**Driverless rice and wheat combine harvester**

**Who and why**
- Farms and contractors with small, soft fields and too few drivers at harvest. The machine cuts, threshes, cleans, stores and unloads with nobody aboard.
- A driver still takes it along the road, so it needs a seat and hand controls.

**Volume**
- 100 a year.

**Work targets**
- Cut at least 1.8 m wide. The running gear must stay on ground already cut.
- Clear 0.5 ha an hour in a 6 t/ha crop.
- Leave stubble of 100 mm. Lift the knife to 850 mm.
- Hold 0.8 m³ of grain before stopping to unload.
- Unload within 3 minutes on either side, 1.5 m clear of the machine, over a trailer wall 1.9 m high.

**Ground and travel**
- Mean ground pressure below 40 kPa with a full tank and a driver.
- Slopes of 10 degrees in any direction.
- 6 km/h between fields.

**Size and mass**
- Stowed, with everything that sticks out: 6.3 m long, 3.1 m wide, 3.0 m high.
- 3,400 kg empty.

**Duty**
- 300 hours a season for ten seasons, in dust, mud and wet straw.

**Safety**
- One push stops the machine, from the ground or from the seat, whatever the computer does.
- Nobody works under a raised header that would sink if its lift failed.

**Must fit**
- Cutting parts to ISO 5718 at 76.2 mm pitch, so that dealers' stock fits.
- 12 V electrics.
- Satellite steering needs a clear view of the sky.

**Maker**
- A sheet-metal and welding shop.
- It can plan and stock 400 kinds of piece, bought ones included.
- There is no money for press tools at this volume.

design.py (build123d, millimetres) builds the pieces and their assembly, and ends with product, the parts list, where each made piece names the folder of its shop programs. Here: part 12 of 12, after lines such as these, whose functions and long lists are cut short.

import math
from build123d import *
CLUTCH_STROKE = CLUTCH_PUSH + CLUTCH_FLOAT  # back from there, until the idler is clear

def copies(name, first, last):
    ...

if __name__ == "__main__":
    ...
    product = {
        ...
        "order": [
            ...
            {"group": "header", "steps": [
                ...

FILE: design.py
                {"put": ["@knife crank"], "from": [0, -1, 0], "travel": 40}, {"put": ["Set screw-21"], "from": [0, 0, 1], "travel": 30},
                {"put": ["Knife-1"], "from": [-1, 0, 0], "travel": 1990},
                {"group": "bushed lever", "steps": [
                    {"put": ["Knife lever-1"]}, {"put": ["Lever bush-1"], "from": [0, -1, 0], "travel": 30},
                ]},
                {"put": ["@bushed lever"], "from": [0, 0, 1], "travel": 380}, {"put": ["Lever pin-1"], "from": [0, -1, 0], "travel": 50},
                {"put": ["Follower stud-1", "Follower roller-1"], "from": [0, -1, 0], "travel": 50},
                {"put": ["Follower stud-2", "Follower roller-2"], "from": [0, -1, 0], "travel": 120},
                {"put": ["Bearing housing-23", "Bearing ring-23"], "from": [0, 0, 1], "travel": 310}, {"put": ["Bolt M12x25-59"], "path": [[-40, 0, 0], [0, 70, 0]]},
                {"put": ["Bolt M12x25-60"], "path": [[-40, 0, 0], [0, 0, 40]]}, {"put": ["Sprocket 27-6"], "from": [0, 0, 1], "travel": 10},
                {"put": ["Header shaft-1"], "from": [1, 0, 0], "travel": 2210}, {"put": ["Bearing housing-24", "Bearing ring-24"], "from": [1, 0, 0], "travel": 90},
                {"put": ["Bolt M12x25-61", "Bolt M12x25-62"], "from": [1, 0, 0], "travel": 60}, {"put": ["Ring screw-25"], "from": [0, 0.866, -0.5], "travel": 30},
                {"put": ["Set screw-22"], "from": [0, 0, 1], "travel": 90}, {"put": ["Ring screw-26"], "from": [0, 0, 1], "travel": 20},
                {"put": ["Sprocket 13-5"], "from": [1, 0, 0], "travel": 50}, {"put": ["Sprocket 13-6"], "from": [-1, 0, 0], "travel": 50},
                {"put": ["Set screw-23"], "from": [0, 0, 1], "travel": 50}, {"put": ["Set screw-24"], "path": [[0, 0, 19], [0, 60, 0]]},
                {"put": ["Slip sprocket 37-1"], "from": [1, 0, 0], "travel": 50}, {"put": ["Set screw-25"], "from": [0, 0, 1], "travel": 120},
                {"put": ["Auger chain-1"], "in_place": "wound"}, {"put": ["Chain slipper-1"], "from": [1, 0, 0], "travel": 40},
                {"put": ["Chain slipper-3"], "from": [1, 0, 0], "travel": 20}, {"put": ["Bolt M8x35-1"], "from": [1, 0, 0], "travel": 50},
                {"put": ["Chain cover-1"], "from": [1, 0, 0], "travel": 90}, {"put": ["Bolt M8x20-80", "Bolt M8x20-81"], "from": [1, 0, 0], "travel": 30},
                {"group": "left divider", "steps": [
                    {"put": ["Left divider-1"]}, {"put": ["Left divider skirt-1"], "from": [1, 0, 0], "travel": 20},
                    {"put": ["Crop deflector-1"], "from": [-1, 0, 0], "travel": 20},
                ]},
                {"put": ["@left divider"], "from": [0, 0, 1], "travel": 530},
                {"group": "right divider", "steps": [
                    {"put": ["Right divider-1"]}, {"put": ["Right divider skirt-1"], "from": [-1, 0, 0], "travel": 20},
                    {"put": ["Knife hoop-1"], "from": [0, 0, 1], "travel": 400}, {"put": ["Crop deflector-2"], "from": [1, 0, 0], "travel": 20},
                ]},
                {"put": ["@right divider"], "from": [0, 0, 1], "travel": 530}, {"put": copies("Bolt M6x12", 31, 33), "from": [1, 0, 0], "travel": 150},
                {"put": copies("Bolt M6x12", 34, 36), "from": [-1, 0, 0], "travel": 150}, {"put": ["Work lamp-1", "Lamp glass-1"], "from": [0, 0, 1], "travel": 10},
                {"put": ["Work lamp-2", "Lamp glass-2"], "from": [0, 0, 1], "travel": 10}, {"put": ["Bolt M8x20-82"], "path": [[0, 0, -27], [0, -50, 0]]},
                {"put": ["Bolt M8x20-83"], "path": [[0, 0, -27], [0, -50, 0]]},
                {"group": "reel with arms", "steps": [
                    {"group": "reel arms", "steps": [
                        {"put": ["Pivot bar-1"]}, {"put": ["Header ram lug-5"], "from": [1, 0, 0], "travel": 60},
                        {"put": ["Header ram lug-6"], "from": [-1, 0, 0], "travel": 60}, {"put": ["Left reel arm-1"], "from": [1, 0, 0], "travel": 60},
                        {"put": ["Right reel arm-1"], "from": [-1, 0, 0], "travel": 60}, {"put": ["Bearing pad-16"], "from": [1, 0, 0], "travel": 10},
                        {"put": ["Bearing pad-17"], "from": [-1, 0, 0], "travel": 10}, {"put": ["Ram stud-3"], "from": [1, 0, 0], "travel": 50},
                        {"put": ["Ram stud-4"], "from": [-1, 0, 0], "travel": 50}, {"put": ["Long pillar-6", "Long pillar-7"], "from": [-1, 0, 0], "travel": 10},
                        {"put": copies("Thread boss M12", 11, 13), "from": [1, 0, 0], "travel": 40},
                        {"put": ["Short pillar-10", "Short pillar-11"], "from": [-1, 0, 0], "travel": 20},
                    ]},
                    {"put": ["@reel arms"]}, {"put": ["Follower stud-3", "Follower roller-3"], "from": [1, 0, 0], "travel": 50},
                    {"put": ["Follower stud-4", "Follower roller-4"], "from": [1, 0, 0], "travel": 2130},
                    {"put": ["Follower stud-5", "Follower roller-5"], "from": [1, 0, 0], "travel": 2130},
                    {"group": "reel", "steps": [
                        {"group": "reel frame", "steps": [
                            {"put": ["Reel tube-1"]}, {"put": ["Spider disc-1", "Spider disc-2"], "from": [0, 0, 1], "travel": 240},
                            {"put": ["Hex hub-7"], "from": [1, 0, 0], "travel": 10}, {"put": ["Hex hub-8"], "from": [-1, 0, 0], "travel": 10},
                            {"put": ["Spider arm-1"], "from": [0, 0, 1], "travel": 170}, {"put": ["Spider arm-2"], "from": [0, -1, 0], "travel": 130},
                            {"put": ["Spider arm-3"], "from": [0, 1, 0], "travel": 280}, {"put": copies("Spider arm", 4, 6), "from": [0, 0, 1], "travel": 360},
                            {"put": ["Spider arm-7"], "from": [0, -1, 0], "travel": 130}, {"put": ["Spider arm-8"], "from": [0, 1, 0], "travel": 280},
                            {"put": ["Spider arm-9", "Spider arm-10"], "from": [0, 0, 1], "travel": 360},
                        ]},
                        {"put": ["@reel frame"]},
                        {"put": copies("Bar bearing", 1, 5), "from": [1, 0, 0], "travel": 30},
                        *[{"put": copies("Bolt M6x20", n, n + 1), "from": [-1, 0, 0], "travel": 60} for n in range(79, 89, 2)],
                        {"put": copies("Bar bearing", 6, 10), "from": [-1, 0, 0], "travel": 30},
                        *[{"put": copies("Bolt M6x20", n, n + 1), "from": [1, 0, 0], "travel": 60} for n in range(89, 99, 2)],
                        {"put": copies("Rim strap", 1, 5), "from": [-1, 0, 0], "travel": 1940},
                        {"put": ["Rim strap-6"], "from": [0, 0, 1], "travel": 620}, {"put": ["Rim strap-7", "Rim strap-8"], "from": [-1, 0, 0], "travel": 40},
                        {"put": ["Rim strap-9", "Rim strap-10"], "from": [0, 0, 1], "travel": 590},
                        {"put": ["Bolt M6x20-49", "Bolt M6x20-50"], "from": [0, -0.0698, 0.9976], "travel": 70},
                        {"put": ["Bolt M6x20-51", "Bolt M6x20-52"], "from": [0, -0.9703, 0.2419], "travel": 140},
                        {"put": ["Bolt M6x20-53", "Bolt M6x20-54"], "from": [0, -0.5299, -0.848], "travel": 70},
                        {"put": ["Bolt M6x20-55", "Bolt M6x20-56"], "from": [0, 0.6428, -0.766], "travel": 60},
                        {"put": ["Bolt M6x20-57", "Bolt M6x20-58"], "from": [0, 0.9272, 0.3746], "travel": 90},
                        {"put": ["Bolt M6x20-59", "Bolt M6x20-60"], "from": [0, -0.9703, 0.2419], "travel": 140},
                        {"put": ["Bolt M6x20-61", "Bolt M6x20-62"], "from": [0, -0.5299, -0.848], "travel": 70},
                        {"put": ["Bolt M6x20-63", "Bolt M6x20-64"], "from": [0, 0.6428, -0.766], "travel": 60},
                        {"put": ["Bolt M6x20-65", "Bolt M6x20-66"], "from": [0, 0.9272, 0.3746], "travel": 90},
                        {"put": ["Bolt M6x20-67", "Bolt M6x20-68"], "from": [0, -0.0698, 0.9976], "travel": 70},
                        {"group": "tine bar 1", "steps": [
                            {"put": ["Tine bar-1"]}, {"put": ["Bar crank-1"], "from": [0, 0, 1], "travel": 50},
                            {"put": ["Bar journal-1"], "from": [0, 0, 1], "travel": 50},
                        ]},
                        {"put": ["@tine bar 1"], "from": [-1, 0, 0], "travel": 1940},
                        {"group": "tine bar 2", "steps": [
                            {"put": ["Tine bar-2"]}, {"put": ["Bar crank-2"], "from": [0, 0, 1], "travel": 50},
                            {"put": ["Bar journal-2"], "from": [0, 0, 1], "travel": 50},
                        ]},
                        {"put": ["@tine bar 2"], "from": [-1, 0, 0], "travel": 1940},
                        {"group": "tine bar 3", "steps": [
                            {"put": ["Tine bar-3"]}, {"put": ["Bar crank-3"], "from": [0, 0, 1], "travel": 50},
                            {"put": ["Bar journal-3"], "from": [0, 0, 1], "travel": 50},
                        ]},
                        {"put": ["@tine bar 3"], "from": [-1, 0, 0], "travel": 1940},
                        {"group": "tine bar 4", "steps": [
                            {"put": ["Tine bar-4"]}, {"put": ["Bar crank-4"], "from": [0, 0, 1], "travel": 50},
                            {"put": ["Bar journal-4"], "from": [0, 0, 1], "travel": 50},
                        ]},
                        {"put": ["@tine bar 4"], "from": [-1, 0, 0], "travel": 1940},
                        {"group": "tine bar 5", "steps": [
                            {"put": ["Tine bar-5"]}, {"put": ["Bar crank-5"], "from": [0, 0, 1], "travel": 50},
                            {"put": ["Bar journal-5"], "from": [0, 0, 1], "travel": 50},
                        ]},
                        {"put": ["@tine bar 5"], "from": [-1, 0, 0], "travel": 1940}, {"put": copies("Bar washer", 1, 5), "from": [1, 0, 0], "travel": 30},
                        {"put": ["Bolt M6x35-56"], "from": [0, 0, 1], "travel": 60}, {"put": ["Bolt M6x35-57"], "from": [0, 0, 1], "travel": 60},
                        {"put": ["Bolt M6x35-58"], "from": [0, 0, 1], "travel": 60}, {"put": ["Bolt M6x35-59"], "from": [0, 0, 1], "travel": 60},
                        {"put": ["Bolt M6x35-60"], "from": [0, 0, 1], "travel": 60}, {"put": copies("End paddle", 1, 10), "from": [0, 0, 1], "travel": 150},
                        {"put": ["Bolt M6x35-1"], "path": [[0, 40, 0], [0, 0, 10]]}, {"put": ["Bolt M6x35-2"], "path": [[0, 40, 0], [0, 0, 10]]},
                        {"put": ["Bolt M6x35-3"], "path": [[0, 40, 0], [0, 0, 10]]}, {"put": ["Bolt M6x35-4"], "path": [[0, 40, 0], [0, 0, 10]]},
                        {"put": ["Bolt M6x35-5"], "path": [[0, 40, 0], [0, 0, 10]]}, {"put": ["Bolt M6x35-6"], "path": [[0, 40, 0], [0, 0, 10]]},
                        {"put": ["Bolt M6x35-7"], "path": [[0, 40, 0], [0, 0, 10]]}, {"put": ["Bolt M6x35-8"], "path": [[0, 40, 0], [0, 0, 10]]},
                        {"put": copies("Bolt M6x35", 9, 20), "from": [0, 1, 0], "travel": 40}, {"put": copies("Double tine", 1, 30), "from": [0, 1, 0], "travel": 50},
                        {"put": copies("Large washer", 5, 34), "from": [0, 1, 0], "travel": 30}, {"put": copies("Bolt M6x35", 21, 50), "from": [0, 1, 0], "travel": 50},
                        {"group": "control frame", "steps": [
                            {"group": "control spider", "steps": [
                                {"put": ["Control ring-1"]}, {"put": copies("Spider arm", 11, 15), "from": [1, 0, 0], "travel": 30},
                            ]},
                            {"put": ["@control spider"]}, {"put": copies("Bar bearing", 11, 15), "from": [1, 0, 0], "travel": 30},
                            {"put": [*copies("Bolt M6x20", 99, 104), "Bolt M6x20-106", "Bolt M6x20-107"], "from": [-1, 0, 0], "travel": 60},
                        ]},
                        {"put": ["@control frame"], "from": [-1, 0, 0], "travel": 60}, {"put": copies("Bolt M6x35", 51, 53), "from": [0, -1, 0], "travel": 120},
                        {"put": ["Bolt M6x35-54"], "path": [[0, -40, 0], [-40, 0, 0]]}, {"put": ["Bolt M6x35-55"], "from": [0, -1, 0], "travel": 290},
                        {"put": ["Bolt M6x20-105", "Bolt M6x20-108"], "from": [-1, 0, 0], "travel": 60},
                        {"put": copies("Rim strap", 11, 15), "from": [-1, 0, 0], "travel": 60},
                        {"put": ["Bolt M6x20-69", "Bolt M6x20-70"], "from": [0, -0.0698, 0.9976], "travel": 70},
                        {"put": ["Bolt M6x20-71", "Bolt M6x20-72"], "from": [0, -0.9703, 0.2419], "travel": 140},
                        {"put": ["Bolt M6x20-73", "Bolt M6x20-74"], "from": [0, -0.5299, -0.848], "travel": 70},
                        {"put": ["Bolt M6x20-75", "Bolt M6x20-76"], "from": [0, 0.6428, -0.766], "travel": 60},
                        {"put": ["Bolt M6x20-77", "Bolt M6x20-78"], "from": [0, 0.9272, 0.3746], "travel": 90},
                    ]},
                    {"put": ["@reel"], "path": [[28, 0, 0], [0, -1500, 0]]}, {"put": ["Header shaft-2"], "from": [1, 0, 0], "travel": 2270},
                    {"put": ["Set screw-26"], "path": [[0, 0, 199], [10, 0, 0]]}, {"put": ["Set screw-27"], "path": [[0, 0, 199], [10, 0, 0]]},
                    {"put": ["Bearing housing-25", "Bearing ring-25"], "from": [1, 0, 0], "travel": 50},
                    {"put": ["Bolt M12x25-63", "Bolt M12x25-64"], "from": [1, 0, 0], "travel": 60}, {"put": ["Ring screw-27"], "from": [0, 0, 1], "travel": 20},
                    {"put": ["Bearing housing-26", "Bearing ring-26"], "from": [-1, 0, 0], "travel": 130},
                    {"put": ["Bolt M12x25-65", "Bolt M12x25-66"], "from": [-1, 0, 0], "travel": 60}, {"put": ["Ring screw-28"], "from": [0, 0, 1], "travel": 20},
                    {"put": ["Slip sprocket 46-1"], "from": [-1, 0, 0], "travel": 50}, {"put": ["Set screw-28"], "from": [0, 0, 1], "travel": 140},
                ]},
                {"put": ["@reel with arms"], "from": [0, -1, 0], "travel": 1420}, {"put": ["Pivot bolt-1"], "from": [1, 0, 0], "travel": 50},
                {"put": ["Idler stud-1", "Double sprocket-1"], "from": [-1, 0, 0], "travel": 50},
                {"put": ["Reel ram barrel-1", "Reel ram rod-1"], "from": [1, 0, 0], "travel": 90},
                {"put": ["Reel ram barrel-2", "Reel ram rod-2"], "from": [-1, 0, 0], "travel": 50},
                {"put": ["Large washer-1", "Large washer-3"], "from": [1, 0, 0], "travel": 50},
                {"put": ["Large washer-2", "Large washer-4"], "from": [-1, 0, 0], "travel": 20}, {"put": ["Bolt M6x12-37"], "from": [1, 0, 0], "travel": 40},
                {"put": ["Bolt M6x12-38"], "from": [-1, 0, 0], "travel": 40}, {"put": ["Bolt M6x12-39"], "from": [1, 0, 0], "travel": 40},
                {"put": ["Bolt M6x12-40"], "from": [-1, 0, 0], "travel": 40}, {"put": ["Idler chain-1"], "in_place": "wound"},
                {"put": ["Chain slipper-2"], "from": [-1, 0, 0], "travel": 40}, {"put": ["Chain slipper-4"], "from": [-1, 0, 0], "travel": 20},
                {"put": ["Bolt M8x35-2"], "from": [-1, 0, 0], "travel": 50}, {"put": ["Knife cover-1"], "from": [-1, 0, 0], "travel": 170},
                {"put": ["Bolt M8x20-165", "Bolt M8x20-166"], "from": [-1, 0, 0], "travel": 30},
                {"put": ["Bolt M8x20-167", "Bolt M8x20-168"], "from": [-1, 0, 0], "travel": 30}, {"put": ["Chain tensioner-2"], "from": [-1, 0, 0], "travel": 60},
                {"put": ["Bolt M8x20-175", "Bolt M8x20-176"], "from": [-1, 0, 0], "travel": 70}, {"put": ["Reel chain-1"], "in_place": "wound"},
                {"group": "reel guard", "steps": [
                    {"put": ["Reel guard-1"]}, {"put": ["Reel guard rim-1"], "from": [0, 0, 1], "travel": 480},
                    {"put": ["Clinch nut M6-188", "Clinch nut M6-189"], "path": [[0, 1.1, -20], [120, 0, 0]]},
                    {"put": ["Bolt M6x12-227", "Bolt M6x12-228"], "from": [0, -0.0541, 0.9985], "travel": 30},
                ]},
                {"put": ["@reel guard"], "from": [-1, 0, 0], "travel": 110}, {"put": ["Bolt M8x20-84", "Bolt M8x20-85"], "from": [-1, 0, 0], "travel": 30},
                {"put": ["Mirror-1"], "from": [0.9609, 0, -0.2768], "travel": 170},
            ]},
            {"put": ["@header"], "path": [[0, -15, 0], [0, 0, -70], [0, -200, 0]]}, {"put": ["Bolt M12x25-67"], "path": [[0, 30, 0], [0, 0, 10]]},
            {"put": ["Bolt M12x25-68"], "path": [[0, 30, 0], [0, 0, 10]]}, {"put": ["Bolt M12x25-69"], "path": [[0, 30, 0], [0, 0, 10]]},
            {"put": ["Bolt M12x25-70"], "path": [[0, 30, 0], [0, 0, 10]]}, {"put": ["Chain tensioner-1"], "from": [1, 0, 0], "travel": 60},
            {"put": ["Bolt M8x20-173", "Bolt M8x20-174"], "from": [1, 0, 0], "travel": 70}, {"put": ["Header chain-1"], "in_place": "wound"},
            {"put": ["Feeder guard-1"], "from": [0, 0, 1], "travel": 1020}, {"put": copies("Bolt M6x12", 41, 43), "from": [0, -0.3281, 0.9447], "travel": 340},
            {"put": ["Bolt M8x20-86", "Bolt M8x20-87"], "from": [1, 0, 0], "travel": 30},
            {"put": ["Belt tensioner-7", "Belt idler-7"], "path": [[0, 0, -35], [160, 0, 0]]},
            {"put": ["Bolt M8x20-98", "Bolt M8x20-99"], "path": [[150, 0, 0], [0, 0, -510]]}, {"put": ["Fan drive pulley-1"], "from": [1, 0, 0], "travel": 80},
            {"put": ["Pulley 180-4"], "from": [1, 0, 0], "travel": 80}, {"put": ["Set screw-39"], "path": [[0, 0, 18], [60, 0, 0]]},
            {"put": ["Fan belt-1"], "in_place": "wound"}, {"put": ["Belt tensioner-6", "Belt idler-6"], "from": [1, 0, 0], "travel": 160},
            {"put": ["Bolt M8x20-96", "Bolt M8x20-97"], "from": [1, 0, 0], "travel": 250}, {"put": ["Pulley 180-2"], "from": [1, 0, 0], "travel": 80},
            {"put": ["Set screw-37"], "path": [[0, 0, 18], [60, 0, 0]]}, {"put": ["Pulley 180-3"], "from": [1, 0, 0], "travel": 80},
            {"put": ["Set screw-38"], "path": [[0, 0, 18], [60, 0, 0]]}, {"put": ["Tailings belt-1"], "in_place": "wound"},
            {"put": ["Belt tensioner-4", "Belt idler-4"], "from": [1, 0, 0], "travel": 170},
            {"put": ["Bolt M8x20-92", "Bolt M8x20-93"], "from": [1, 0, 0], "travel": 180}, {"put": ["Feed drive pulley-1"], "from": [1, 0, 0], "travel": 160},
            {"put": ["Set screw-33"], "path": [[0, 0, 19], [30, 0, 0]]}, {"put": ["Pulley 280-3"], "path": [[79, 0, 0], [0, 0, 10]]},
            {"put": ["Set screw-34"], "path": [[0, 0, 150], [30, 0, 0]]}, {"put": ["Feed belt-1"], "in_place": "wound"},
            {"put": ["Belt tensioner-2", "Belt idler-2"], "from": [1, 0, 0], "travel": 170},
            {"put": ["Bolt M8x20-88", "Bolt M8x20-89"], "from": [1, 0, 0], "travel": 180}, {"put": ["Pulley 180-1"], "from": [1, 0, 0], "travel": 210},
            {"put": ["Set screw-29"], "path": [[0, 0, 19], [70, 0, 0]]}, {"put": ["Pulley 280-1"], "from": [1, 0, 0], "travel": 210},
            {"put": ["Set screw-30"], "path": [[0, 0, 19], [70, 0, 0]]}, {"put": ["Grain belt-1"], "in_place": "wound"},
            {"put": ["Belt tensioner-5", "Belt idler-5"], "from": [1, 0, 0], "travel": 160},
            {"put": ["Bolt M8x20-94", "Bolt M8x20-95"], "from": [1, 0, 0], "travel": 170}, {"put": ["Pulley 280-4"], "from": [1, 0, 0], "travel": 150},
            {"put": ["Set screw-35"], "from": [0, 0, 1], "travel": 140}, {"put": ["Pulley 120-2"], "from": [1, 0, 0], "travel": 110},
            {"put": ["Set screw-36"], "from": [0, 0, 1], "travel": 60}, {"put": ["Chopper belt-1"], "in_place": "wound"},
            {"put": ["Belt tensioner-3", "Belt idler-3"], "from": [1, 0, 0], "travel": 170},
            {"put": ["Bolt M8x20-90", "Bolt M8x20-91"], "from": [1, 0, 0], "travel": 180}, {"put": ["Pulley 120-1"], "from": [1, 0, 0], "travel": 210},
            {"put": ["Set screw-31"], "path": [[0, 0, 19], [70, 0, 0]]}, {"put": ["Pulley 280-2"], "from": [1, 0, 0], "travel": 120},
            {"put": ["Set screw-32"], "path": [[0, 0, 19], [70, 0, 0]]}, {"put": ["Shaker belt-1"], "in_place": "wound"},
            {"group": "rotor lid", "steps": [
                {"put": ["Rotor lid-1"]}, {"put": copies("Guide vane", 1, 11), "from": [0, 1, 0], "travel": 1440},
                {"put": ["Lid end-1", "Lid end-2"], "from": [0, 0, 1], "travel": 280}, {"put": ["Clinch nut M6-69"], "path": [[0, 8, 0], [0, 0, -110]]},
                {"put": ["Clinch nut M6-70"], "path": [[0, 8, 0], [0, 0, -250]]}, {"put": ["Clinch nut M6-71"], "path": [[0, 8, 0], [0, 0, -110]]},
                {"put": ["Clinch nut M6-72"], "path": [[0, 8, 0], [0, 0, -250]]}, {"put": ["Clinch nut M6-73"], "path": [[0, -8, 0], [0, 0, -110]]},
                {"put": ["Clinch nut M6-74"], "path": [[0, -8, 0], [0, 0, -250]]}, {"put": ["Clinch nut M6-75"], "path": [[0, -8, 0], [0, 0, -110]]},
                {"put": ["Clinch nut M6-76"], "path": [[0, -8, 0], [0, 0, -250]]}, {"put": ["Reel tower-3"], "path": [[0, 20, 0], [0, 0, -280]]},
                {"put": ["Rest post-1"], "from": [0, 0, 1], "travel": 10},
                {"put": ["Rest fork-1", "Rest fork-2"], "from": [0, 0, 1], "travel": 290},
            ]},
            {"put": ["@rotor lid"], "from": [0, 0, 1], "travel": 160}, {"put": copies("Bolt M6x12", 44, 51), "from": [0, 0, 1], "travel": 290},
            {"put": ["Lid hatch-1"], "from": [0, -1, 0], "travel": 10}, {"put": ["Lid hatch-2"], "from": [0, 1, 0], "travel": 10},
            {"put": copies("Bolt M6x12", 52, 55), "from": [0, -1, 0], "travel": 30}, {"put": copies("Bolt M6x12", 56, 59), "from": [0, 1, 0], "travel": 30},
            {"group": "straw hood", "steps": [
                {"put": ["Straw hood-1"]}, {"put": copies("Clinch nut M6", 77, 81), "from": [0, -0.1789, -0.9839], "travel": 20},
                {"put": ["Hood side-1", "Hood side-2"], "from": [0, 0, 1], "travel": 800},
            ]},
            {"put": ["@straw hood"], "from": [0, 1, 0], "travel": 210}, {"put": ["Bolt M8x20-100", "Bolt M8x20-101"], "from": [1, 0, 0], "travel": 30},
            {"put": ["Bolt M8x20-102"], "from": [-1, 0, 0], "travel": 60}, {"put": ["Bolt M8x20-103"], "path": [[-27, 0, 0], [0, 0, 730]]},
            {"put": ["Straw flap-1"], "from": [0, 0, 1], "travel": 570}, {"put": copies("Bolt M6x12", 60, 64), "from": [0, 0.1789, 0.9839], "travel": 190},
            {"group": "front skirt", "steps": [
                {"put": ["Side skirt-1"]}, {"put": ["Bay front-1"], "from": [0, 0, 1], "travel": 690}, {"put": ["Pulley guard-1"], "from": [0, -1, 0], "travel": 10},
            ]},
            {"put": ["@front skirt"], "from": [1, 0, 0], "travel": 90},
            {"group": "rear skirt", "steps": [
                {"put": ["Side skirt-2"]}, {"put": ["Skirt end-1"], "from": [0, 0, 1], "travel": 690},
            ]},
            {"put": ["@rear skirt"], "from": [1, 0, 0], "travel": 90}, {"put": copies("Bolt M8x20", 104, 109), "from": [1, 0, 0], "travel": 60},
            {"put": copies("Bolt M6x12", 170, 175), "from": [0, 0, -1], "travel": 20}, {"put": ["Side cover-1"], "from": [0, 0, 1], "travel": 530},
            {"group": "corner cover", "steps": [
                {"put": ["Corner cover-1"]}, {"put": ["Corner cap-1"], "from": [0, 0, 1], "travel": 10}, {"put": ["Beacon box-1"], "from": [0, 0, 1], "travel": 10},
                {"put": ["Lamp arm-1"], "from": [0, 0, 1], "travel": 100}, {"put": ["Grommet-1"], "from": [0, 0, -1], "travel": 540},
                {"put": ["Beacon base-1", "Beacon lens-1"], "from": [0, 0, 1], "travel": 30}, {"put": ["Stud nut-3"], "path": [[0, 0, -20], [0, 90, 0]]},
                {"put": ["Stop button-1"], "from": [1, 0, 0], "travel": 60}, {"put": ["Switch nut-1"], "from": [-1, 0, 0], "travel": 170},
                {"put": ["Work lamp-3", "Lamp glass-3"], "from": [0, 0, 1], "travel": 60}, {"put": ["Bolt M8x20-110"], "from": [0, 0, -1], "travel": 30},
            ]},
            {"put": ["@corner cover"], "from": [0, 0, 1], "travel": 530}, {"put": ["Front cover-1"], "path": [[0, -265, 0], [0, 0, 480]]},
            {"put": ["Belt cover-1"], "from": [0, 0, 1], "travel": 250}, {"put": ["Rear cover-1"], "from": [0, 1, 0], "travel": 570},
            {"put": copies("Bolt M8x20", 111, 115), "from": [1, 0, 0], "travel": 30}, {"put": copies("Bolt M6x12", 65, 77), "from": [0, 0, 1], "travel": 30},
            {"group": "grain tank", "steps": [
                {"group": "tank body", "steps": [
                    {"put": ["Tank rear-1"]}, {"put": copies("Clinch nut M6", 82, 84), "from": [0, -1, 0], "travel": 20},
                    {"put": copies("Clinch nut M8", 33, 37), "from": [0, -1, 0], "travel": 20}, {"put": ["Tank right side-1"], "from": [-1, 0, 0], "travel": 220},
                    {"put": ["Tank left side-1"], "from": [1, 0, 0], "travel": 570}, {"put": ["Screw shield-1"], "from": [0, -1, 0], "travel": 1320},
                    {"group": "tank front", "steps": [
                        {"put": ["Tank front-1"]}, {"put": copies("Clinch nut M6", 85, 87), "from": [0, 1, 0], "travel": 20},
                    ]},
                    {"put": ["@tank front"], "from": [0, 0, 1], "travel": 1450}, {"put": ["Bearing pad-18"], "from": [0, -1, 0], "travel": 60},
                    {"put": ["Tank outlet-1"], "from": [0, 1, 0], "travel": 60}, {"put": ["Pipe flange-1"], "from": [0, 0, 1], "travel": 230},
                    {"put": ["Cleaner shelf-1"], "from": [0, 0, 1], "travel": 210},
                ]},
                {"put": ["@tank body"]}, {"put": ["Unloader motor-1", "Unloader motor shaft-1"], "from": [0, -1, 0], "travel": 50},
                {"put": ["Bolt M12x25-71", "Bolt M12x25-72"], "from": [0, -1, 0], "travel": 160},
                {"group": "tank screw", "steps": [
                    {"put": ["Tank screw shaft-1"]}, {"put": ["Single flight-4"], "from": [0, 1, 0], "travel": 1660},
                    {"put": ["Single flight-5"], "from": [0, 1, 0], "travel": 1520}, {"put": ["Single flight-6"], "from": [0, 1, 0], "travel": 1380},
                    {"put": ["Single flight-7"], "from": [0, 1, 0], "travel": 1240}, {"put": ["Single flight-8"], "from": [0, 1, 0], "travel": 1100},
                    {"put": ["Single flight-9"], "from": [0, 1, 0], "travel": 960}, {"put": ["Single flight-10"], "from": [0, 1, 0], "travel": 820},
                    {"put": ["Single flight-11"], "from": [0, 1, 0], "travel": 680}, {"put": ["Single flight-12"], "from": [0, 1, 0], "travel": 540},
                    {"put": ["Single flight-2"], "from": [0, 1, 0], "travel": 400}, {"put": ["Single flight-3"], "from": [0, 1, 0], "travel": 420},
                ]},
                {"put": ["@tank screw"], "from": [0, 1, 0], "travel": 1660}, {"put": ["Spreader motor-1", "Spreader disc-1"], "path": [[-250, 0, 0], [0, 0, 340]]},
                {"put": ["Bolt M8x20-177", "Bolt M8x20-178"], "from": [1, 0, 0], "travel": 40}, {"put": ["Level switch-1"], "from": [1, 0, 0], "travel": 60},
                {"put": ["Switch nut-5"], "from": [-1, 0, 0], "travel": 60}, {"put": ["Grommet-4"], "from": [1, 0, 0], "travel": 20},
                {"group": "tank lid", "steps": [
                    {"put": ["Tank lid-1"]}, {"put": copies("Clinch nut M6", 88, 91), "from": [0, 0, -1], "travel": 50},
                ]},
                {"put": ["@tank lid"], "from": [0, 0, 1], "travel": 50}, {"put": copies("Bolt M6x12", 78, 80), "from": [0, -1, 0], "travel": 70},
                {"put": copies("Bolt M6x12", 81, 83), "from": [0, 1, 0], "travel": 70}, {"put": ["Service hatch-1"], "from": [0, 0, 1], "travel": 10},
                {"put": copies("Bolt M6x12", 84, 87), "from": [0, 0, 1], "travel": 30}, {"put": ["Marker lamp-1"], "from": [0, 0, 1], "travel": 10},
            ]},
            {"put": ["@grain tank"], "from": [-1, 0, 0], "travel": 930}, {"put": copies("Bolt M8x20", 116, 119), "from": [0, 0, 1], "travel": 1470},
            {"put": ["Air cleaner-1"], "from": [0, 0, 1], "travel": 80}, {"put": ["Bolt M8x20-120", "Bolt M8x20-121"], "from": [0, 0, -1], "travel": 160},
            {"put": ["Precleaner-1"], "from": [0, 0, 1], "travel": 30}, {"put": ["Hose clip-1"], "from": [0, -1, 0], "travel": 30},
            {"put": ["Hose clip-2"], "from": [1, 0, 0], "travel": 60}, {"put": ["Intake hose-1"], "in_place": "threaded"},
            {"group": "column", "steps": [
                {"group": "column body", "steps": [
                    {"put": ["Elbow-1"]}, {"put": ["Lower column-1"], "from": [0, 0, 1], "travel": 10}, {"put": ["Pipe flange-2"], "from": [0, -1, 0], "travel": 10},
                    {"put": ["Column saddle-1"], "from": [0, 0, -1], "travel": 90}, {"put": ["Column plate-1"], "from": [0, 0, 1], "travel": 10},
                    {"put": ["Column gusset-1"], "from": [0.7431, 0.6691, 0], "travel": 170}, {"put": ["Column gusset-2"], "from": [0.9511, 0.309, 0], "travel": 330},
                    {"put": ["Column gusset-3"], "from": [-0.2079, 0.9781, 0], "travel": 80}, {"put": ["Column gusset-4"], "from": [0.2079, 0.9781, 0], "travel": 90},
                    {"put": ["Column gusset-5"], "from": [-0.9511, 0.309, 0], "travel": 80}, {"put": ["Column gusset-6"], "from": [-0.7431, 0.6691, 0], "travel": 80},
                    {"put": ["Column gusset-7"], "from": [-0.7431, -0.6691, 0], "travel": 320},
                    {"put": ["Column gusset-8"], "from": [-0.9511, -0.309, 0], "travel": 230}, {"put": ["Column gusset-9"], "from": [0.2079, -0.9781, 0], "travel": 410},
                    {"put": ["Column gusset-10"], "from": [-0.2079, -0.9781, 0], "travel": 340},
                    {"put": ["Column gusset-11"], "from": [0.9511, -0.309, 0], "travel": 570},
                    {"put": ["Column gusset-12"], "from": [0.7431, -0.6691, 0], "travel": 590},
                ]},
                {"put": ["@column body"]}, {"put": ["Elbow gearbox-1", "Elbow gearbox shaft-1", "Elbow gearbox shaft-2"], "from": [0, 0, 1], "travel": 850},
                {"put": ["Bolt M8x35-3", "Bolt M8x35-4"], "from": [-1, 0, 0], "travel": 50},
                {"put": ["Slew motor-1", "Slew motor shaft-1"], "from": [0, 0, -1], "travel": 70},
                {"put": ["Bolt M8x20-122", "Bolt M8x20-123"], "from": [0, 0, 1], "travel": 40},
                {"put": ["Swivel outer ring-1", "Swivel inner ring-1"], "from": [0, 0, 1], "travel": 20},
                {"put": copies("Bolt M8x20", 124, 129), "from": [0, 0, -1], "travel": 30},
            ]},
            {"put": ["@column"], "from": [0, 1, 0], "travel": 600}, {"put": ["Bolt M8x20-130"], "path": [[0, -27, 0], [0, 0, 349], [-10, 0, 0]]},
            {"put": ["Bolt M8x20-131"], "path": [[0, -27, 0], [-40, 0, 0]]}, {"put": ["Bolt M8x20-132"], "path": [[0, -27, 0], [-40, 0, 0]]},
            {"put": ["Bolt M8x20-133"], "path": [[0, -27, 0], [83, 0, 0], [0, 0, 900]]}, {"put": ["Bolt M8x20-134"], "path": [[0, 0, 31], [-50, 0, 0]]},
            {"put": ["Bolt M8x20-135"], "path": [[0, 0, 31], [0, 120, 0]]}, {"put": ["Bolt M8x20-136"], "from": [0, 1, 0], "travel": 70},
            {"put": ["Bolt M8x20-137"], "path": [[0, 27, 0], [0, 0, 500]]}, {"put": ["Bolt M8x20-138"], "path": [[0, 27, 0], [0, 0, 500]]},
            {"put": ["Bolt M8x20-139", "Bolt M8x20-140"], "from": [0, 1, 0], "travel": 70},
            {"group": "column screw", "steps": [
                {"put": ["Screw shaft-3"]}, {"put": ["Single flight-13"], "from": [0, 0, 1], "travel": 1340},
                {"put": ["Single flight-14"], "from": [0, 0, 1], "travel": 1200}, {"put": ["Single flight-15"], "from": [0, 0, 1], "travel": 1060},
                {"put": ["Single flight-16"], "from": [0, 0, 1], "travel": 920}, {"put": ["Single flight-17"], "from": [0, 0, 1], "travel": 780},
                {"put": ["Single flight-18"], "from": [0, 0, 1], "travel": 640}, {"put": ["Single flight-19"], "from": [0, 0, 1], "travel": 500},
                {"put": ["Single flight-20"], "from": [0, 0, 1], "travel": 360}, {"put": ["Single flight-21"], "from": [0, 0, 1], "travel": 220},
            ]},
            {"put": ["@column screw"], "from": [0, 0, 1], "travel": 810},
            {"group": "slew pinion", "steps": [
                {"put": ["Slew pinion-1"]}, {"put": ["Hex hub-9"], "from": [0, 0, -1], "travel": 10},
            ]},
            {"put": ["@slew pinion"], "from": [0, 0, 1], "travel": 60}, {"put": ["Set screw-40"], "path": [[0, -177, 0], [0, 0, 10]]},
            {"group": "turret", "steps": [
                {"group": "turret body", "steps": [
                    {"put": ["Upper column-1"]}, {"put": ["Ring gear-1"], "from": [1, 0, 0], "travel": 270},
                    {"put": ["Elbow-2"], "from": [0.4695, -0.8829, 0], "travel": 290}, {"put": ["Swivel flange-1"], "from": [0.8829, 0.4695, 0], "travel": 150},
                    {"put": ["Ram shelf-1"], "from": [1, 0, 0], "travel": 120}, {"put": ["Shelf gusset-1"], "from": [1, 0, 0], "travel": 240},
                    {"put": ["Tube lug-1", "Tube lug-2"], "from": [0.8829, 0.4695, 0], "travel": 120},
                ]},
                {"put": ["@turret body"]}, {"put": ["Elbow gearbox-2", "Elbow gearbox shaft-3", "Elbow gearbox shaft-4"], "from": [0.8829, 0.4695, 0], "travel": 270},
                {"put": ["Bolt M8x35-5", "Bolt M8x35-6"], "from": [0.4695, -0.8829, 0], "travel": 70},
                {"put": ["Swivel outer ring-2", "Swivel inner ring-2"], "from": [0.8829, 0.4695, 0], "travel": 170},
                {"put": copies("Bolt M8x20", 141, 144), "from": [-0.8829, -0.4695, 0], "travel": 200},
                {"put": ["Bolt M8x20-145"], "path": [[-27.37, -14.55, 0], [0, -110, 0]]}, {"put": ["Bolt M8x20-146"], "path": [[-27.37, -14.55, 0], [-37.6, 70.6, 0]]},
                {"group": "link screw", "steps": [
                    {"put": ["Short shaft-4"]}, {"put": ["Single flight-1"], "from": [0.8829, 0.4695, 0], "travel": 190},
                ]},
                {"put": ["@link screw"], "from": [0.8829, 0.4695, 0], "travel": 140},
                {"group": "unloading tube", "steps": [
                    {"group": "inner tube", "steps": [
                        {"put": ["Elbow-3"]}, {"put": ["Swivel flange-2"], "from": [0, 0, 1], "travel": 270},
                        {"put": ["Inner tube-1"], "from": [0.4693, -0.8826, 0.0279], "travel": 120},
                        {"put": ["Tube sleeve-1"], "from": [0.4693, -0.8826, 0.0279], "travel": 1950},
                        {"put": ["Pipe flange-3"], "from": [0.4693, -0.8826, 0.0279], "travel": 130}, {"put": ["Tube lug-3"], "from": [-1, 0, 0], "travel": 300},
                        {"put": ["Tube lug-4"], "from": [0.8829, 0.4695, 0], "travel": 160},
                    ]},
                    {"put": ["@inner tube"]},
                    {"put": ["Elbow gearbox-3", "Elbow gearbox shaft-5", "Elbow gearbox shaft-6"], "from": [-0.8829, -0.4695, 0], "travel": 290},
                    {"put": ["Bolt M8x35-7", "Bolt M8x35-8"], "from": [-0.0131, 0.0247, 0.9996], "travel": 50},
                    {"group": "tube screw", "steps": [
                        {"group": "screw length 1", "steps": [
                            {"put": ["Screw shaft-4"]}, {"put": ["Single flight-22"], "from": [0.4693, -0.8826, 0.0279], "travel": 1330},
                            {"put": ["Single flight-23"], "from": [0.4693, -0.8826, 0.0279], "travel": 1190},
                            {"put": ["Single flight-24"], "from": [0.4693, -0.8826, 0.0279], "travel": 1050},
                            {"put": ["Single flight-25"], "from": [0.4693, -0.8826, 0.0279], "travel": 910},
                            {"put": ["Single flight-26"], "from": [0.4693, -0.8826, 0.0279], "travel": 770},
                            {"put": ["Single flight-27"], "from": [0.4693, -0.8826, 0.0279], "travel": 630},
                            {"put": ["Single flight-28"], "from": [0.4693, -0.8826, 0.0279], "travel": 490},
                            {"put": ["Single flight-29"], "from": [0.4693, -0.8826, 0.0279], "travel": 350},
                            {"put": ["Single flight-30"], "from": [0.4693, -0.8826, 0.0279], "travel": 210},
                        ]},
                        {"put": ["@screw length 1"]}, {"put": ["Screw hanger-1", "Hanger sleeve-1"], "from": [0.4693, -0.8826, 0.0279], "travel": 50},
                        {"group": "screw length 2", "steps": [
                            {"put": ["Screw shaft-5"]}, {"put": ["Single flight-31"], "from": [0.4693, -0.8826, 0.0279], "travel": 1330},
                            {"put": ["Single flight-32"], "from": [0.4693, -0.8826, 0.0279], "travel": 1190},
                            {"put": ["Single flight-33"], "from": [0.4693, -0.8826, 0.0279], "travel": 1050},
                            {"put": ["Single flight-34"], "from": [0.4693, -0.8826, 0.0279], "travel": 910},
                            {"put": ["Single flight-35"], "from": [0.4693, -0.8826, 0.0279], "travel": 770},
                            {"put": ["Single flight-36"], "from": [0.4693, -0.8826, 0.0279], "travel": 630},
                            {"put": ["Single flight-37"], "from": [0.4693, -0.8826, 0.0279], "travel": 490},
                            {"put": ["Single flight-38"], "from": [0.4693, -0.8826, 0.0279], "travel": 350},
                            {"put": ["Single flight-39"], "from": [0.4693, -0.8826, 0.0279], "travel": 210},
                        ]},
                        {"put": ["@screw length 2"], "from": [0.4693, -0.8826, 0.0279], "travel": 50},
                        {"put": ["Screw hanger-2", "Hanger sleeve-2"], "from": [0.4693, -0.8826, 0.0279], "travel": 50},
                        {"group": "screw length 3", "steps": [
                            {"put": ["Screw shaft-6"]}, {"put": ["Single flight-40"], "from": [0.4693, -0.8826, 0.0279], "travel": 1330},
                            {"put": ["Single flight-41"], "from": [0.4693, -0.8826, 0.0279], "travel": 1190},
                            {"put": ["Single flight-42"], "from": [0.4693, -0.8826, 0.0279], "travel": 1050},
                            {"put": ["Single flight-43"], "from": [0.4693, -0.8826, 0.0279], "travel": 910},
                            {"put": ["Single flight-44"], "from": [0.4693, -0.8826, 0.0279], "travel": 770},
                            {"put": ["Single flight-45"], "from": [0.4693, -0.8826, 0.0279], "travel": 630},
                            {"put": ["Single flight-46"], "from": [0.4693, -0.8826, 0.0279], "travel": 490},
                            {"put": ["Single flight-47"], "from": [0.4693, -0.8826, 0.0279], "travel": 350},
                            {"put": ["Single flight-48"], "from": [0.4693, -0.8826, 0.0279], "travel": 210},
                        ]},
                        {"put": ["@screw length 3"], "from": [0.4693, -0.8826, 0.0279], "travel": 50},
                        {"put": copies("Set screw", 41, 44), "from": [-0.0131, 0.0247, 0.9996], "travel": 80},
                    ]},
                    {"put": ["@tube screw"], "from": [0.4693, -0.8826, 0.0279], "travel": 2020},

                    {"group": "outer tube", "steps": [
                        {"put": ["Outer tube-1"]}, {"put": ["Pipe flange-4"], "from": [-1, 0, 0], "travel": 210},
                        {"put": ["Spout back-1"], "from": [-0.0131, 0.0247, 0.9996], "travel": 290},
                        {"put": ["Spout hood-1"], "from": [-0.0131, 0.0247, 0.9996], "travel": 290},
                        {"put": ["Clinch nut M6-186"], "path": [[-26.5, -14.1, 0], [0, 0, -200]]},
                        {"put": ["Clinch nut M6-187"], "path": [[26.5, 14.1, 0], [0, 0, -200]]},
                        {"put": ["Clinch nut M6-160"], "path": [[-5.3, -2.82, 0], [0, -250, 0]]},
                        {"put": ["Clinch nut M6-161"], "path": [[-5.3, -2.82, 0], [0, -160, 0]]}, {"put": ["Clinch nut M6-162"], "path": [[5.3, 2.82, 0], [0, 0, -150]]},
                        {"put": ["Clinch nut M6-163"], "path": [[5.3, 2.82, 0], [210, 0, 0]]}, {"put": ["Clinch nut M6-92"], "path": [[-5.3, -2.82, 0], [0, -120, 0]]},
                        {"put": ["Clinch nut M6-93"], "path": [[-5.3, -2.82, 0], [0, -120, 0]]}, {"put": ["Clinch nut M6-94"], "path": [[5.3, 2.82, 0], [190, 0, 0]]},
                        {"put": ["Clinch nut M6-95"], "path": [[5.3, 2.82, 0], [190, 0, 0]]}, {"put": ["Clinch nut M6-96"], "path": [[-5.3, -2.82, 0], [0, -230, 0]]},
                        {"put": ["Clinch nut M6-97"], "path": [[-5.3, -2.82, 0], [0, -180, 0]]}, {"put": ["Clinch nut M6-98"], "path": [[5.3, 2.82, 0], [0, 0, -40]]},
                        {"put": ["Clinch nut M6-99"], "path": [[5.3, 2.82, 0], [0, 0, -40]]},
                        {"group": "spout front", "steps": [
                            {"put": ["Spout front-1"]}, {"put": ["Bearing pad-19"], "from": [-0.4693, 0.8826, -0.0279], "travel": 110},
                        ]},
                        {"put": ["@spout front"], "from": [0.4693, -0.8826, 0.0279], "travel": 130},
                        {"put": ["Upper duct-1"], "from": [-0.0131, 0.0247, 0.9996], "travel": 80},
                        {"put": ["Lower duct-1"], "from": [0.0131, -0.0247, -0.9996], "travel": 100},
                        {"put": ["Spout rib-1"], "from": [-0.0131, 0.0247, 0.9996], "travel": 120},
                        {"put": ["Bearing housing-27", "Bearing ring-27"], "from": [-0.4693, 0.8826, -0.0279], "travel": 2330},
                        {"put": ["Bolt M12x25-73", "Bolt M12x25-74"], "from": [-0.4693, 0.8826, -0.0279], "travel": 2340},
                    ]},
                    {"put": ["@outer tube"], "from": [0.4693, -0.8826, 0.0279], "travel": 2300},
                    {"put": ["Bolt M8x20-147", "Bolt M8x20-148"], "from": [0.4693, -0.8826, 0.0279], "travel": 2290},
                    {"put": ["Bolt M8x20-149"], "path": [[14.08, -26.48, 0.83], [0, -1760, 0]]},
                    {"put": ["Bolt M8x20-150"], "path": [[12.67, -23.83, 0.75], [970, 0, 0]]},
                    {"put": ["Bolt M12x25-81", "Bolt M12x25-82"], "from": [0.8829, 0.4695, 0], "travel": 60},
                    {"put": ["Ring screw-29"], "from": [0.0131, -0.0247, -0.9996], "travel": 190},
                    {"group": "spout nose", "steps": [
                        {"put": ["Spout nose-1"]}, {"put": ["Nose top-1"], "from": [-0.0131, 0.0247, 0.9996], "travel": 20},
                        {"put": ["Grommet-2"], "from": [-0.0131, 0.0247, 0.9996], "travel": 20}, {"put": ["Spout camera-1"], "from": [0, 0, -1], "travel": 130},
                        {"put": ["Bolt M6x12-88", "Bolt M6x12-89"], "from": [-0.0131, 0.0247, 0.9996], "travel": 30},
                    ]},
                    {"put": ["@spout nose"], "from": [0.0131, -0.0247, -0.9996], "travel": 240},
                    {"put": ["Spout skirt-1", "Spout skirt-2"], "from": [0.0131, -0.0247, -0.9996], "travel": 210},
                    {"put": ["Bolt M6x12-90", "Bolt M6x12-91"], "from": [0.8829, 0.4695, 0], "travel": 60},
                    {"put": ["Bolt M6x12-207", "Bolt M6x12-208", "Bolt M6x12-225"], "from": [0.8829, 0.4695, 0], "travel": 30},
                    {"put": ["Bolt M6x12-209", "Bolt M6x12-210", "Bolt M6x12-226"], "from": [-0.8829, -0.4695, 0], "travel": 30},
                    {"put": ["Bolt M6x12-92", "Bolt M6x12-93"], "from": [-0.8829, -0.4695, 0], "travel": 70},
                    {"put": ["Bolt M6x12-94", "Bolt M6x12-95"], "from": [0.8829, 0.4695, 0], "travel": 100},
                    {"put": ["Bolt M6x12-96", "Bolt M6x12-97"], "from": [-0.8829, -0.4695, 0], "travel": 100},
                ]},
                {"put": ["@unloading tube"], "from": [0.8829, 0.4695, 0], "travel": 190}, {"put": ["Bolt M8x20-151"], "from": [0.8829, 0.4695, 0], "travel": 190},
                {"put": ["Bolt M8x20-152"], "path": [[27.37, 14.55, 0], [0, 0, 60]]}, {"put": ["Bolt M8x20-153"], "path": [[18.54, 9.86, 0], [0, 0, 120]]},
                {"put": ["Bolt M8x20-154"], "path": [[22.07, 11.74, 0], [0, 0, -550]]},
                {"put": ["Bolt M8x20-155", "Bolt M8x20-156"], "from": [0.8829, 0.4695, 0], "travel": 190},
            ]},
            {"put": ["@turret"], "from": [0, 0, 1], "travel": 940}, {"put": ["Bolt M8x35-9"], "path": [[0, 0, 254], [180, 0, 0]]},
            {"put": copies("Bolt M8x35", 10, 12), "from": [0, 0, 1], "travel": 760}, {"put": ["Bolt M8x35-13"], "path": [[0, 0, 46], [277.1, 160, 0]]},
            {"put": ["Bolt M8x35-14"], "path": [[0, 0, 252], [10, 0, 0]]},
            {"put": ["Tube ram barrel-1", "Tube ram rod-1"], "path": [[0, 0, 17], [164.78, -309.9, -191.85], [0, 560, 0]]},
            {"put": ["Tube ram pin-1"], "from": [0.8829, 0.4695, 0], "travel": 110}, {"put": ["Tube ram pin-2"], "from": [0.8829, 0.4695, 0], "travel": 190},
            {"put": ["Bolt M8x20-157", "Bolt M8x20-158"], "from": [0.8829, 0.4695, 0], "travel": 150},
            {"group": "platform", "steps": [
                {"group": "platform body", "steps": [
                    {"put": ["Platform floor-1"]}, {"put": ["Step-1"], "from": [0, 0, 1], "travel": 10},
                    {"put": copies("Platform post", 1, 4), "from": [1, 0, 0], "travel": 880}, {"put": copies("Post foot", 3, 6), "from": [1, 0, 0], "travel": 580},
                    {"group": "engine hood", "steps": [
                        {"put": ["Engine hood-1"]}, {"put": ["Clinch nut M6-154", "Clinch nut M6-155"], "from": [0, 0, -1], "travel": 540},
                        {"put": copies("Clinch nut M6", 100, 107), "from": [0, 0, -1], "travel": 540},
                        {"put": copies("Clinch nut M6", 174, 177), "from": [0, 1, 0], "travel": 20},
                        {"put": copies("Clinch nut M6", 178, 181), "from": [0, 0, -1], "travel": 20},
                    ]},
                    {"put": ["@engine hood"], "from": [0, 0, 1], "travel": 10}, {"put": ["Front console-1"], "from": [0, 0, 1], "travel": 10},
                    {"group": "console top", "steps": [
                        {"put": ["Console top-1"]}, {"put": ["Clinch nut M6-108", "Clinch nut M6-109"], "from": [0, 0, -1], "travel": 20},
                    ]},
                    {"put": ["@console top"], "from": [0, 0, 1], "travel": 20},
                    {"group": "platform side", "steps": [
                        {"put": ["Platform side-1"]}, {"put": ["Clinch nut M6-164", "Clinch nut M6-165"], "from": [0, 1, 0], "travel": 10},
                    ]},
                    {"put": ["@platform side"], "from": [1, 0, 0], "travel": 30},
                    {"group": "lever shelf", "steps": [
                        {"put": ["Lever shelf-1"]}, {"put": copies("Clinch nut M6", 110, 113), "from": [0, 0, -1], "travel": 20},
                    ]},
                    {"put": ["@lever shelf"], "path": [[0, 0, 9], [120, 0, 0]]}, {"put": ["Side console-1"], "from": [0, 0, 1], "travel": 50},
                    {"put": ["Console frame-1"], "from": [0, 0, 1], "travel": 270}, {"put": ["Clinch nut M6-156"], "from": [1, 0, 0], "travel": 310},
                    {"put": ["Clinch nut M6-157"], "from": [1, 0, 0], "travel": 310}, {"put": ["Clinch nut M6-158"], "from": [1, 0, 0], "travel": 310},
                    {"put": ["Clinch nut M6-159"], "from": [1, 0, 0], "travel": 310},
                    {"group": "console frame", "steps": [
                        {"put": ["Console frame-2"]}, {"put": copies("Clinch nut M6", 114, 117), "from": [-1, 0, 0], "travel": 20},
                    ]},
                    {"put": ["@console frame"], "from": [1, 0, 0], "travel": 20}, {"put": ["Canopy post-1", "Canopy post-2"], "from": [0, 0, 1], "travel": 50},
                    {"put": ["GNSS bar-2", "GNSS bar-3"], "from": [0, -1, 0], "travel": 50}, {"put": ["GNSS bar-1"], "from": [0, 0, 1], "travel": 190},
                    {"put": ["Canopy post-3"], "from": [0, 0, 1], "travel": 150}, {"put": ["Camera pole-1"], "from": [0, 0, 1], "travel": 10},
                    {"put": ["Antenna beam-1"], "from": [0, 0, 1], "travel": 230}, {"put": ["Handrail-1"], "from": [0, 0, 1], "travel": 600},
                    {"put": ["Right mirror arm-1"], "from": [0, 0, 1], "travel": 160},
                    {"put": ["Antenna mast-1", "Antenna mast-2"], "from": [0, 0, 1], "travel": 10},
                ]},
                {"put": ["@platform body"]}, {"put": ["Edge guard-1"], "from": [0, 0, -1], "travel": 540}, {"put": ["Edge guard-2"], "from": [0, 1, 0], "travel": 770},
                {"put": ["Large grommet-1"], "from": [0, 0, -1], "travel": 540}, {"put": ["Grommet-3"], "from": [1, 0, 0], "travel": 20},
                {"put": ["Blanking plug-1", "Blanking plug-2"], "from": [0, 0, 1], "travel": 30},
                {"put": ["Relay box-1"], "path": [[0, 0, 50], [0, 54, 0], [260, 0, 0]]}, {"put": ["Bolt M6x12-201"], "path": [[0, 0, 20], [90, 0, 0]]},
                {"put": ["Bolt M6x12-202"], "path": [[0, 0, 150], [250, 0, 0]]},
                {"group": "controller", "steps": [
                    {"put": ["Controller case-1"]}, {"put": ["Vehicle board-1"], "from": [0, 0, 1], "travel": 30},
                    {"put": copies("Tapping screw", 1, 4), "from": [0, 0, 1], "travel": 40}, {"put": ["Controller lid-1"], "from": [0, 0, 1], "travel": 10},
                    {"put": copies("Tapping screw", 5, 8), "from": [0, 0, 1], "travel": 30},
                ]},
                {"put": ["@controller"], "path": [[0, 0, 39], [290, 0, 0]]}, {"put": ["Navigation computer-1"], "path": [[0, 0, 65], [280, 0, 0]]},
                {"put": ["Bolt M6x12-98"], "path": [[0, 0, 22], [70, 0, 0]]}, {"put": ["Bolt M6x12-99"], "path": [[0, 0, 120], [290, 0, 0]]},
                {"put": ["Bolt M6x12-100"], "path": [[0, 0, 22], [80, 0, 0]]}, {"put": ["Bolt M6x12-101"], "path": [[0, 0, 120], [280, 0, 0]]},
                {"put": ["Switch panel-1"], "from": [0, -1, 0], "travel": 620}, {"put": ["Switch panel-2"], "from": [0, -1, 0], "travel": 620},
                {"put": ["Key switch-1"], "from": [0, -1, 0], "travel": 640}, {"put": ["Switch nut-2"], "path": [[0, 246, 0], [180, 0, 0]]},
                {"put": ["Throttle knob-1"], "from": [0, -1, 0], "travel": 640}, {"put": ["Switch nut-3"], "path": [[0, 246, 0], [280, 0, 0]]},
                {"put": ["Console lid-1"], "from": [0, 0, 1], "travel": 610}, {"put": copies("Bolt M6x12", 102, 105), "from": [1, 0, 0], "travel": 30},
                {"put": ["Console lid-2"], "from": [0, 0, 1], "travel": 260}, {"put": copies("Bolt M6x12", 203, 206), "path": [[-20, 0, 0], [0, 0, 30]]},
                {"put": ["Stop button-2"], "path": [[0, 88, 0], [0, 0, 10]]}, {"put": ["Switch nut-4"], "path": [[0, -99, 0], [0, 0, -229], [0, 257, 0], [0, 0, 10]]},
                {"put": ["Stop button-3"], "from": [-1, 0, 0], "travel": 60}, {"put": ["Switch nut-6"], "path": [[55, 0, 0], [0, 0, -110], [0, 240, 0], [0, 0, 10]]},
                {"put": ["Display-1"], "path": [[0, 0, -223], [10, 0, 0]]}, {"put": ["Stud nut-4"], "from": [0, 0, 1], "travel": 20},
                {"put": ["Joystick-1"], "path": [[0, 91, 0], [0, 0, 10]]}, {"put": ["Control lever-1"], "from": [1, 0, 0], "travel": 190},
                {"put": ["Control lever-2"], "from": [1, 0, 0], "travel": 100}, {"put": ["Seat-1"], "from": [0, 0, 1], "travel": 50},
                {"put": ["Bolt M6x12-106", "Bolt M6x12-107"], "from": [0, 0, 1], "travel": 310}, {"put": ["Bolt M6x12-108"], "path": [[0, 0, 22], [40, 0, 0]]},
                {"put": copies("Bolt M6x12", 109, 111), "from": [0, 0, 1], "travel": 320}, {"put": ["Bolt M6x12-112"], "path": [[0, 0, 22], [710, 0, 0]]},
                {"put": ["Bolt M6x12-113"], "path": [[0, 0, 22], [0, 320, 0]]}, {"put": ["Bolt M6x12-114"], "path": [[0, 0, 22], [410, 0, 0]]},
                {"put": ["Bolt M6x12-115"], "path": [[0, 0, 22], [0, 320, 0]]}, {"put": ["Travel grip-1"], "path": [[0, 0, 105], [180, 0, 0]]},
                {"put": ["Clutch grip-1"], "from": [0, 0, 1], "travel": 80}, {"put": ["Mirror-2"], "from": [-1, 0, 0], "travel": 70},
                {"put": ["Radio antenna-2"], "from": [0, 0, 1], "travel": 30},
                {"group": "raised radio antenna", "steps": [
                    {"put": ["Radio antenna-1"]}, {"put": ["Stud nut-9"], "from": [0, 0, -1], "travel": 30},
                ]},
                {"put": ["@raised radio antenna"], "from": [0, 0, 1], "travel": 20},
                {"group": "raised mobile antenna", "steps": [
                    {"put": ["Mobile antenna-1"]}, {"put": ["Stud nut-10"], "from": [0, 0, -1], "travel": 30},
                ]},
                {"put": ["@raised mobile antenna"], "from": [0, 0, 1], "travel": 20}, {"put": ["Mobile antenna-2"], "from": [0, 0, 1], "travel": 30},
                {"put": copies("Stud nut", 5, 7), "path": [[0, 0, -150], [300, 0, 0]]}, {"put": ["Stud nut-8"], "path": [[0, 0, -150], [10, 0, 0]]},
                {"put": ["GNSS antenna-1", "GNSS antenna-2"], "from": [0, 0, 1], "travel": 20}, {"put": ["Camera housing-1"], "from": [0, 0, 1], "travel": 50},
                {"put": ["Camera module-1"], "from": [0, -0.9965, -0.083], "travel": 70}, {"put": ["Camera module-2"], "from": [0, -0.8696, -0.4938], "travel": 110},
                {"put": ["Camera back-1"], "from": [0, 0, 1], "travel": 200}, {"put": copies("Tapping screw", 9, 12), "from": [0, 1, 0], "travel": 30},
            ]},
            {"put": ["@platform"], "path": [[-10, 0, 0], [0, 0, 1790]]}, {"put": ["Bolt M8x20-159"], "path": [[0, 0, 31], [0, -198, 0], [0, 0, 10]]},
            {"put": ["Bolt M8x20-160"], "path": [[0, 0, 31], [0, 795, 0], [-180, 0, 0]]}, {"put": ["Bolt M8x20-161"], "path": [[0, 0, 31], [0, -198, 0], [0, 0, 1770]]},
            {"put": ["Bolt M8x20-162"], "path": [[0, 0, 31], [0, 47, 0], [-10, 0, 0]]},
            {"group": "engine door", "steps": [
                {"put": ["Door liner-1"]}, {"put": ["Clinch nut M6-118", "Clinch nut M6-119", *copies("Clinch nut M6", 190, 195)], "from": [-1, 0, 0], "travel": 20},
                {"put": ["Door rim-1"], "from": [0, 0, 1], "travel": 1470},
                {"group": "door panel", "steps": [
                    {"put": ["Door panel-1"]}, {"put": copies("Clinch nut M6", 120, 125), "from": [1, 0, 0], "travel": 20},
                ]},
                {"put": ["@door panel"], "from": [-1, 0, 0], "travel": 20}, {"put": ["Post foot-7", "Post foot-8"], "from": [0, 0, 1], "travel": 1480},
                {"put": ["Grab handle-1"], "from": [0, 0, 1], "travel": 950}, {"put": ["Door screen-1"], "from": [0, 0, 1], "travel": 1360},
                {"put": copies("Wing screw M6x12", 1, 6), "from": [-1, 0, 0], "travel": 30}, {"put": copies("Bolt M6x12", 229, 234), "from": [1, 0, 0], "travel": 30},
            ]},
            {"put": ["@engine door"], "path": [[0, 0, 126], [-170, 0, 0]]}, {"put": ["Bolt M8x20-163"], "path": [[0, 0, 70], [0, -120, 0], [-400, 0, 0]]},
            {"put": ["Bolt M8x20-164"], "path": [[0, 0, 31], [0, -1001, 0], [-80, 0, 0]]}, {"put": ["Bolt M6x12-116"], "path": [[22, 0, 0], [0, 0, 40]]},
            {"put": ["Bolt M6x12-117"], "path": [[22, 0, 0], [0, 0, 40]]}, {"put": ["Large grommet-2", "Large grommet-3"], "from": [1, 0, 0], "travel": 30},
            {"put": ["Marker lamp-2"], "from": [0, 0, 1], "travel": 10},
            {"put": ["Main belt guard-1"], "path": [[0, -20, 0], [8, 0, 0], [0, -340, 0], [50, 0, 0], [0, 0, 2000]]},
            {"put": ["Bolt M6x12-211", "Bolt M6x12-212"], "from": [0, -1, 0], "travel": 40}, {"put": ["Bolt M8x20-172"], "from": [1, 0, 0], "travel": 40},
            {"put": ["Travel belt guard-1"], "path": [[250, 0, 0], [0, 0, 2000]]}, {"put": copies("Bolt M8x20", 169, 171), "path": [[200, 0, 0], [0, 0, 2000]]},
            {"put": ["Service hatch-2"], "path": [[0, -100, 0], [0, 0, 1500]]}, {"put": copies("Wing screw M6x12", 7, 10), "path": [[0, -100, 0], [0, 0, 1500]]},
            {"put": ["Lid hatch-3"], "path": [[0, 0, 450], [0, -150, 0], [0, 0, 600]]},
            {"put": copies("Wing screw M6x12", 11, 14), "path": [[0, 0, 450], [0, -150, 0], [0, 0, 600]]},
            {"put": ["Header ram lock-1"], "path": [[0, 0, 10], [0, 270, 0], [0, 0, 300], [0, -40, 0], [0, 0, 1200]]},
            {"put": ["Wing screw M6x12-15"], "from": [-1, 0, 0], "travel": 30}, {"put": ["Reel ram lock-1", "Reel ram lock-2"], "from": [0, 1, 0], "travel": 130},
            {"put": ["Wing screw M6x12-16", "Wing screw M6x12-17"], "from": [1, 0, 0], "travel": 30},
        ],
        "show": [
            {"move": {"header": -7, "reel lift": 0, "tube lift": 0, "left sprocket": 120, "right sprocket": 120, "crankshaft": 4000, "grain spreader": 750}, "seconds": 1.2, "steady": True},
            {"move": {"header": -7, "reel lift": 0, "tube lift": 0, "left sprocket": 360, "right sprocket": 360, "crankshaft": 16000, "grain spreader": 3000}, "seconds": 2, "steady": True},
            {"move": {"header": 10, "reel lift": 20, "tube lift": 28, "thresher clutch": CLUTCH_STROKE}, "seconds": 1.2},
            {"move": {"header": 10, "reel lift": 20, "tube lift": 28, "tube slew": -120}, "seconds": 1.5},
            {"move": {"header": 10, "reel lift": 20, "tube lift": 28, "tank screw": -1440}, "seconds": 1, "steady": True},
        ],
    }
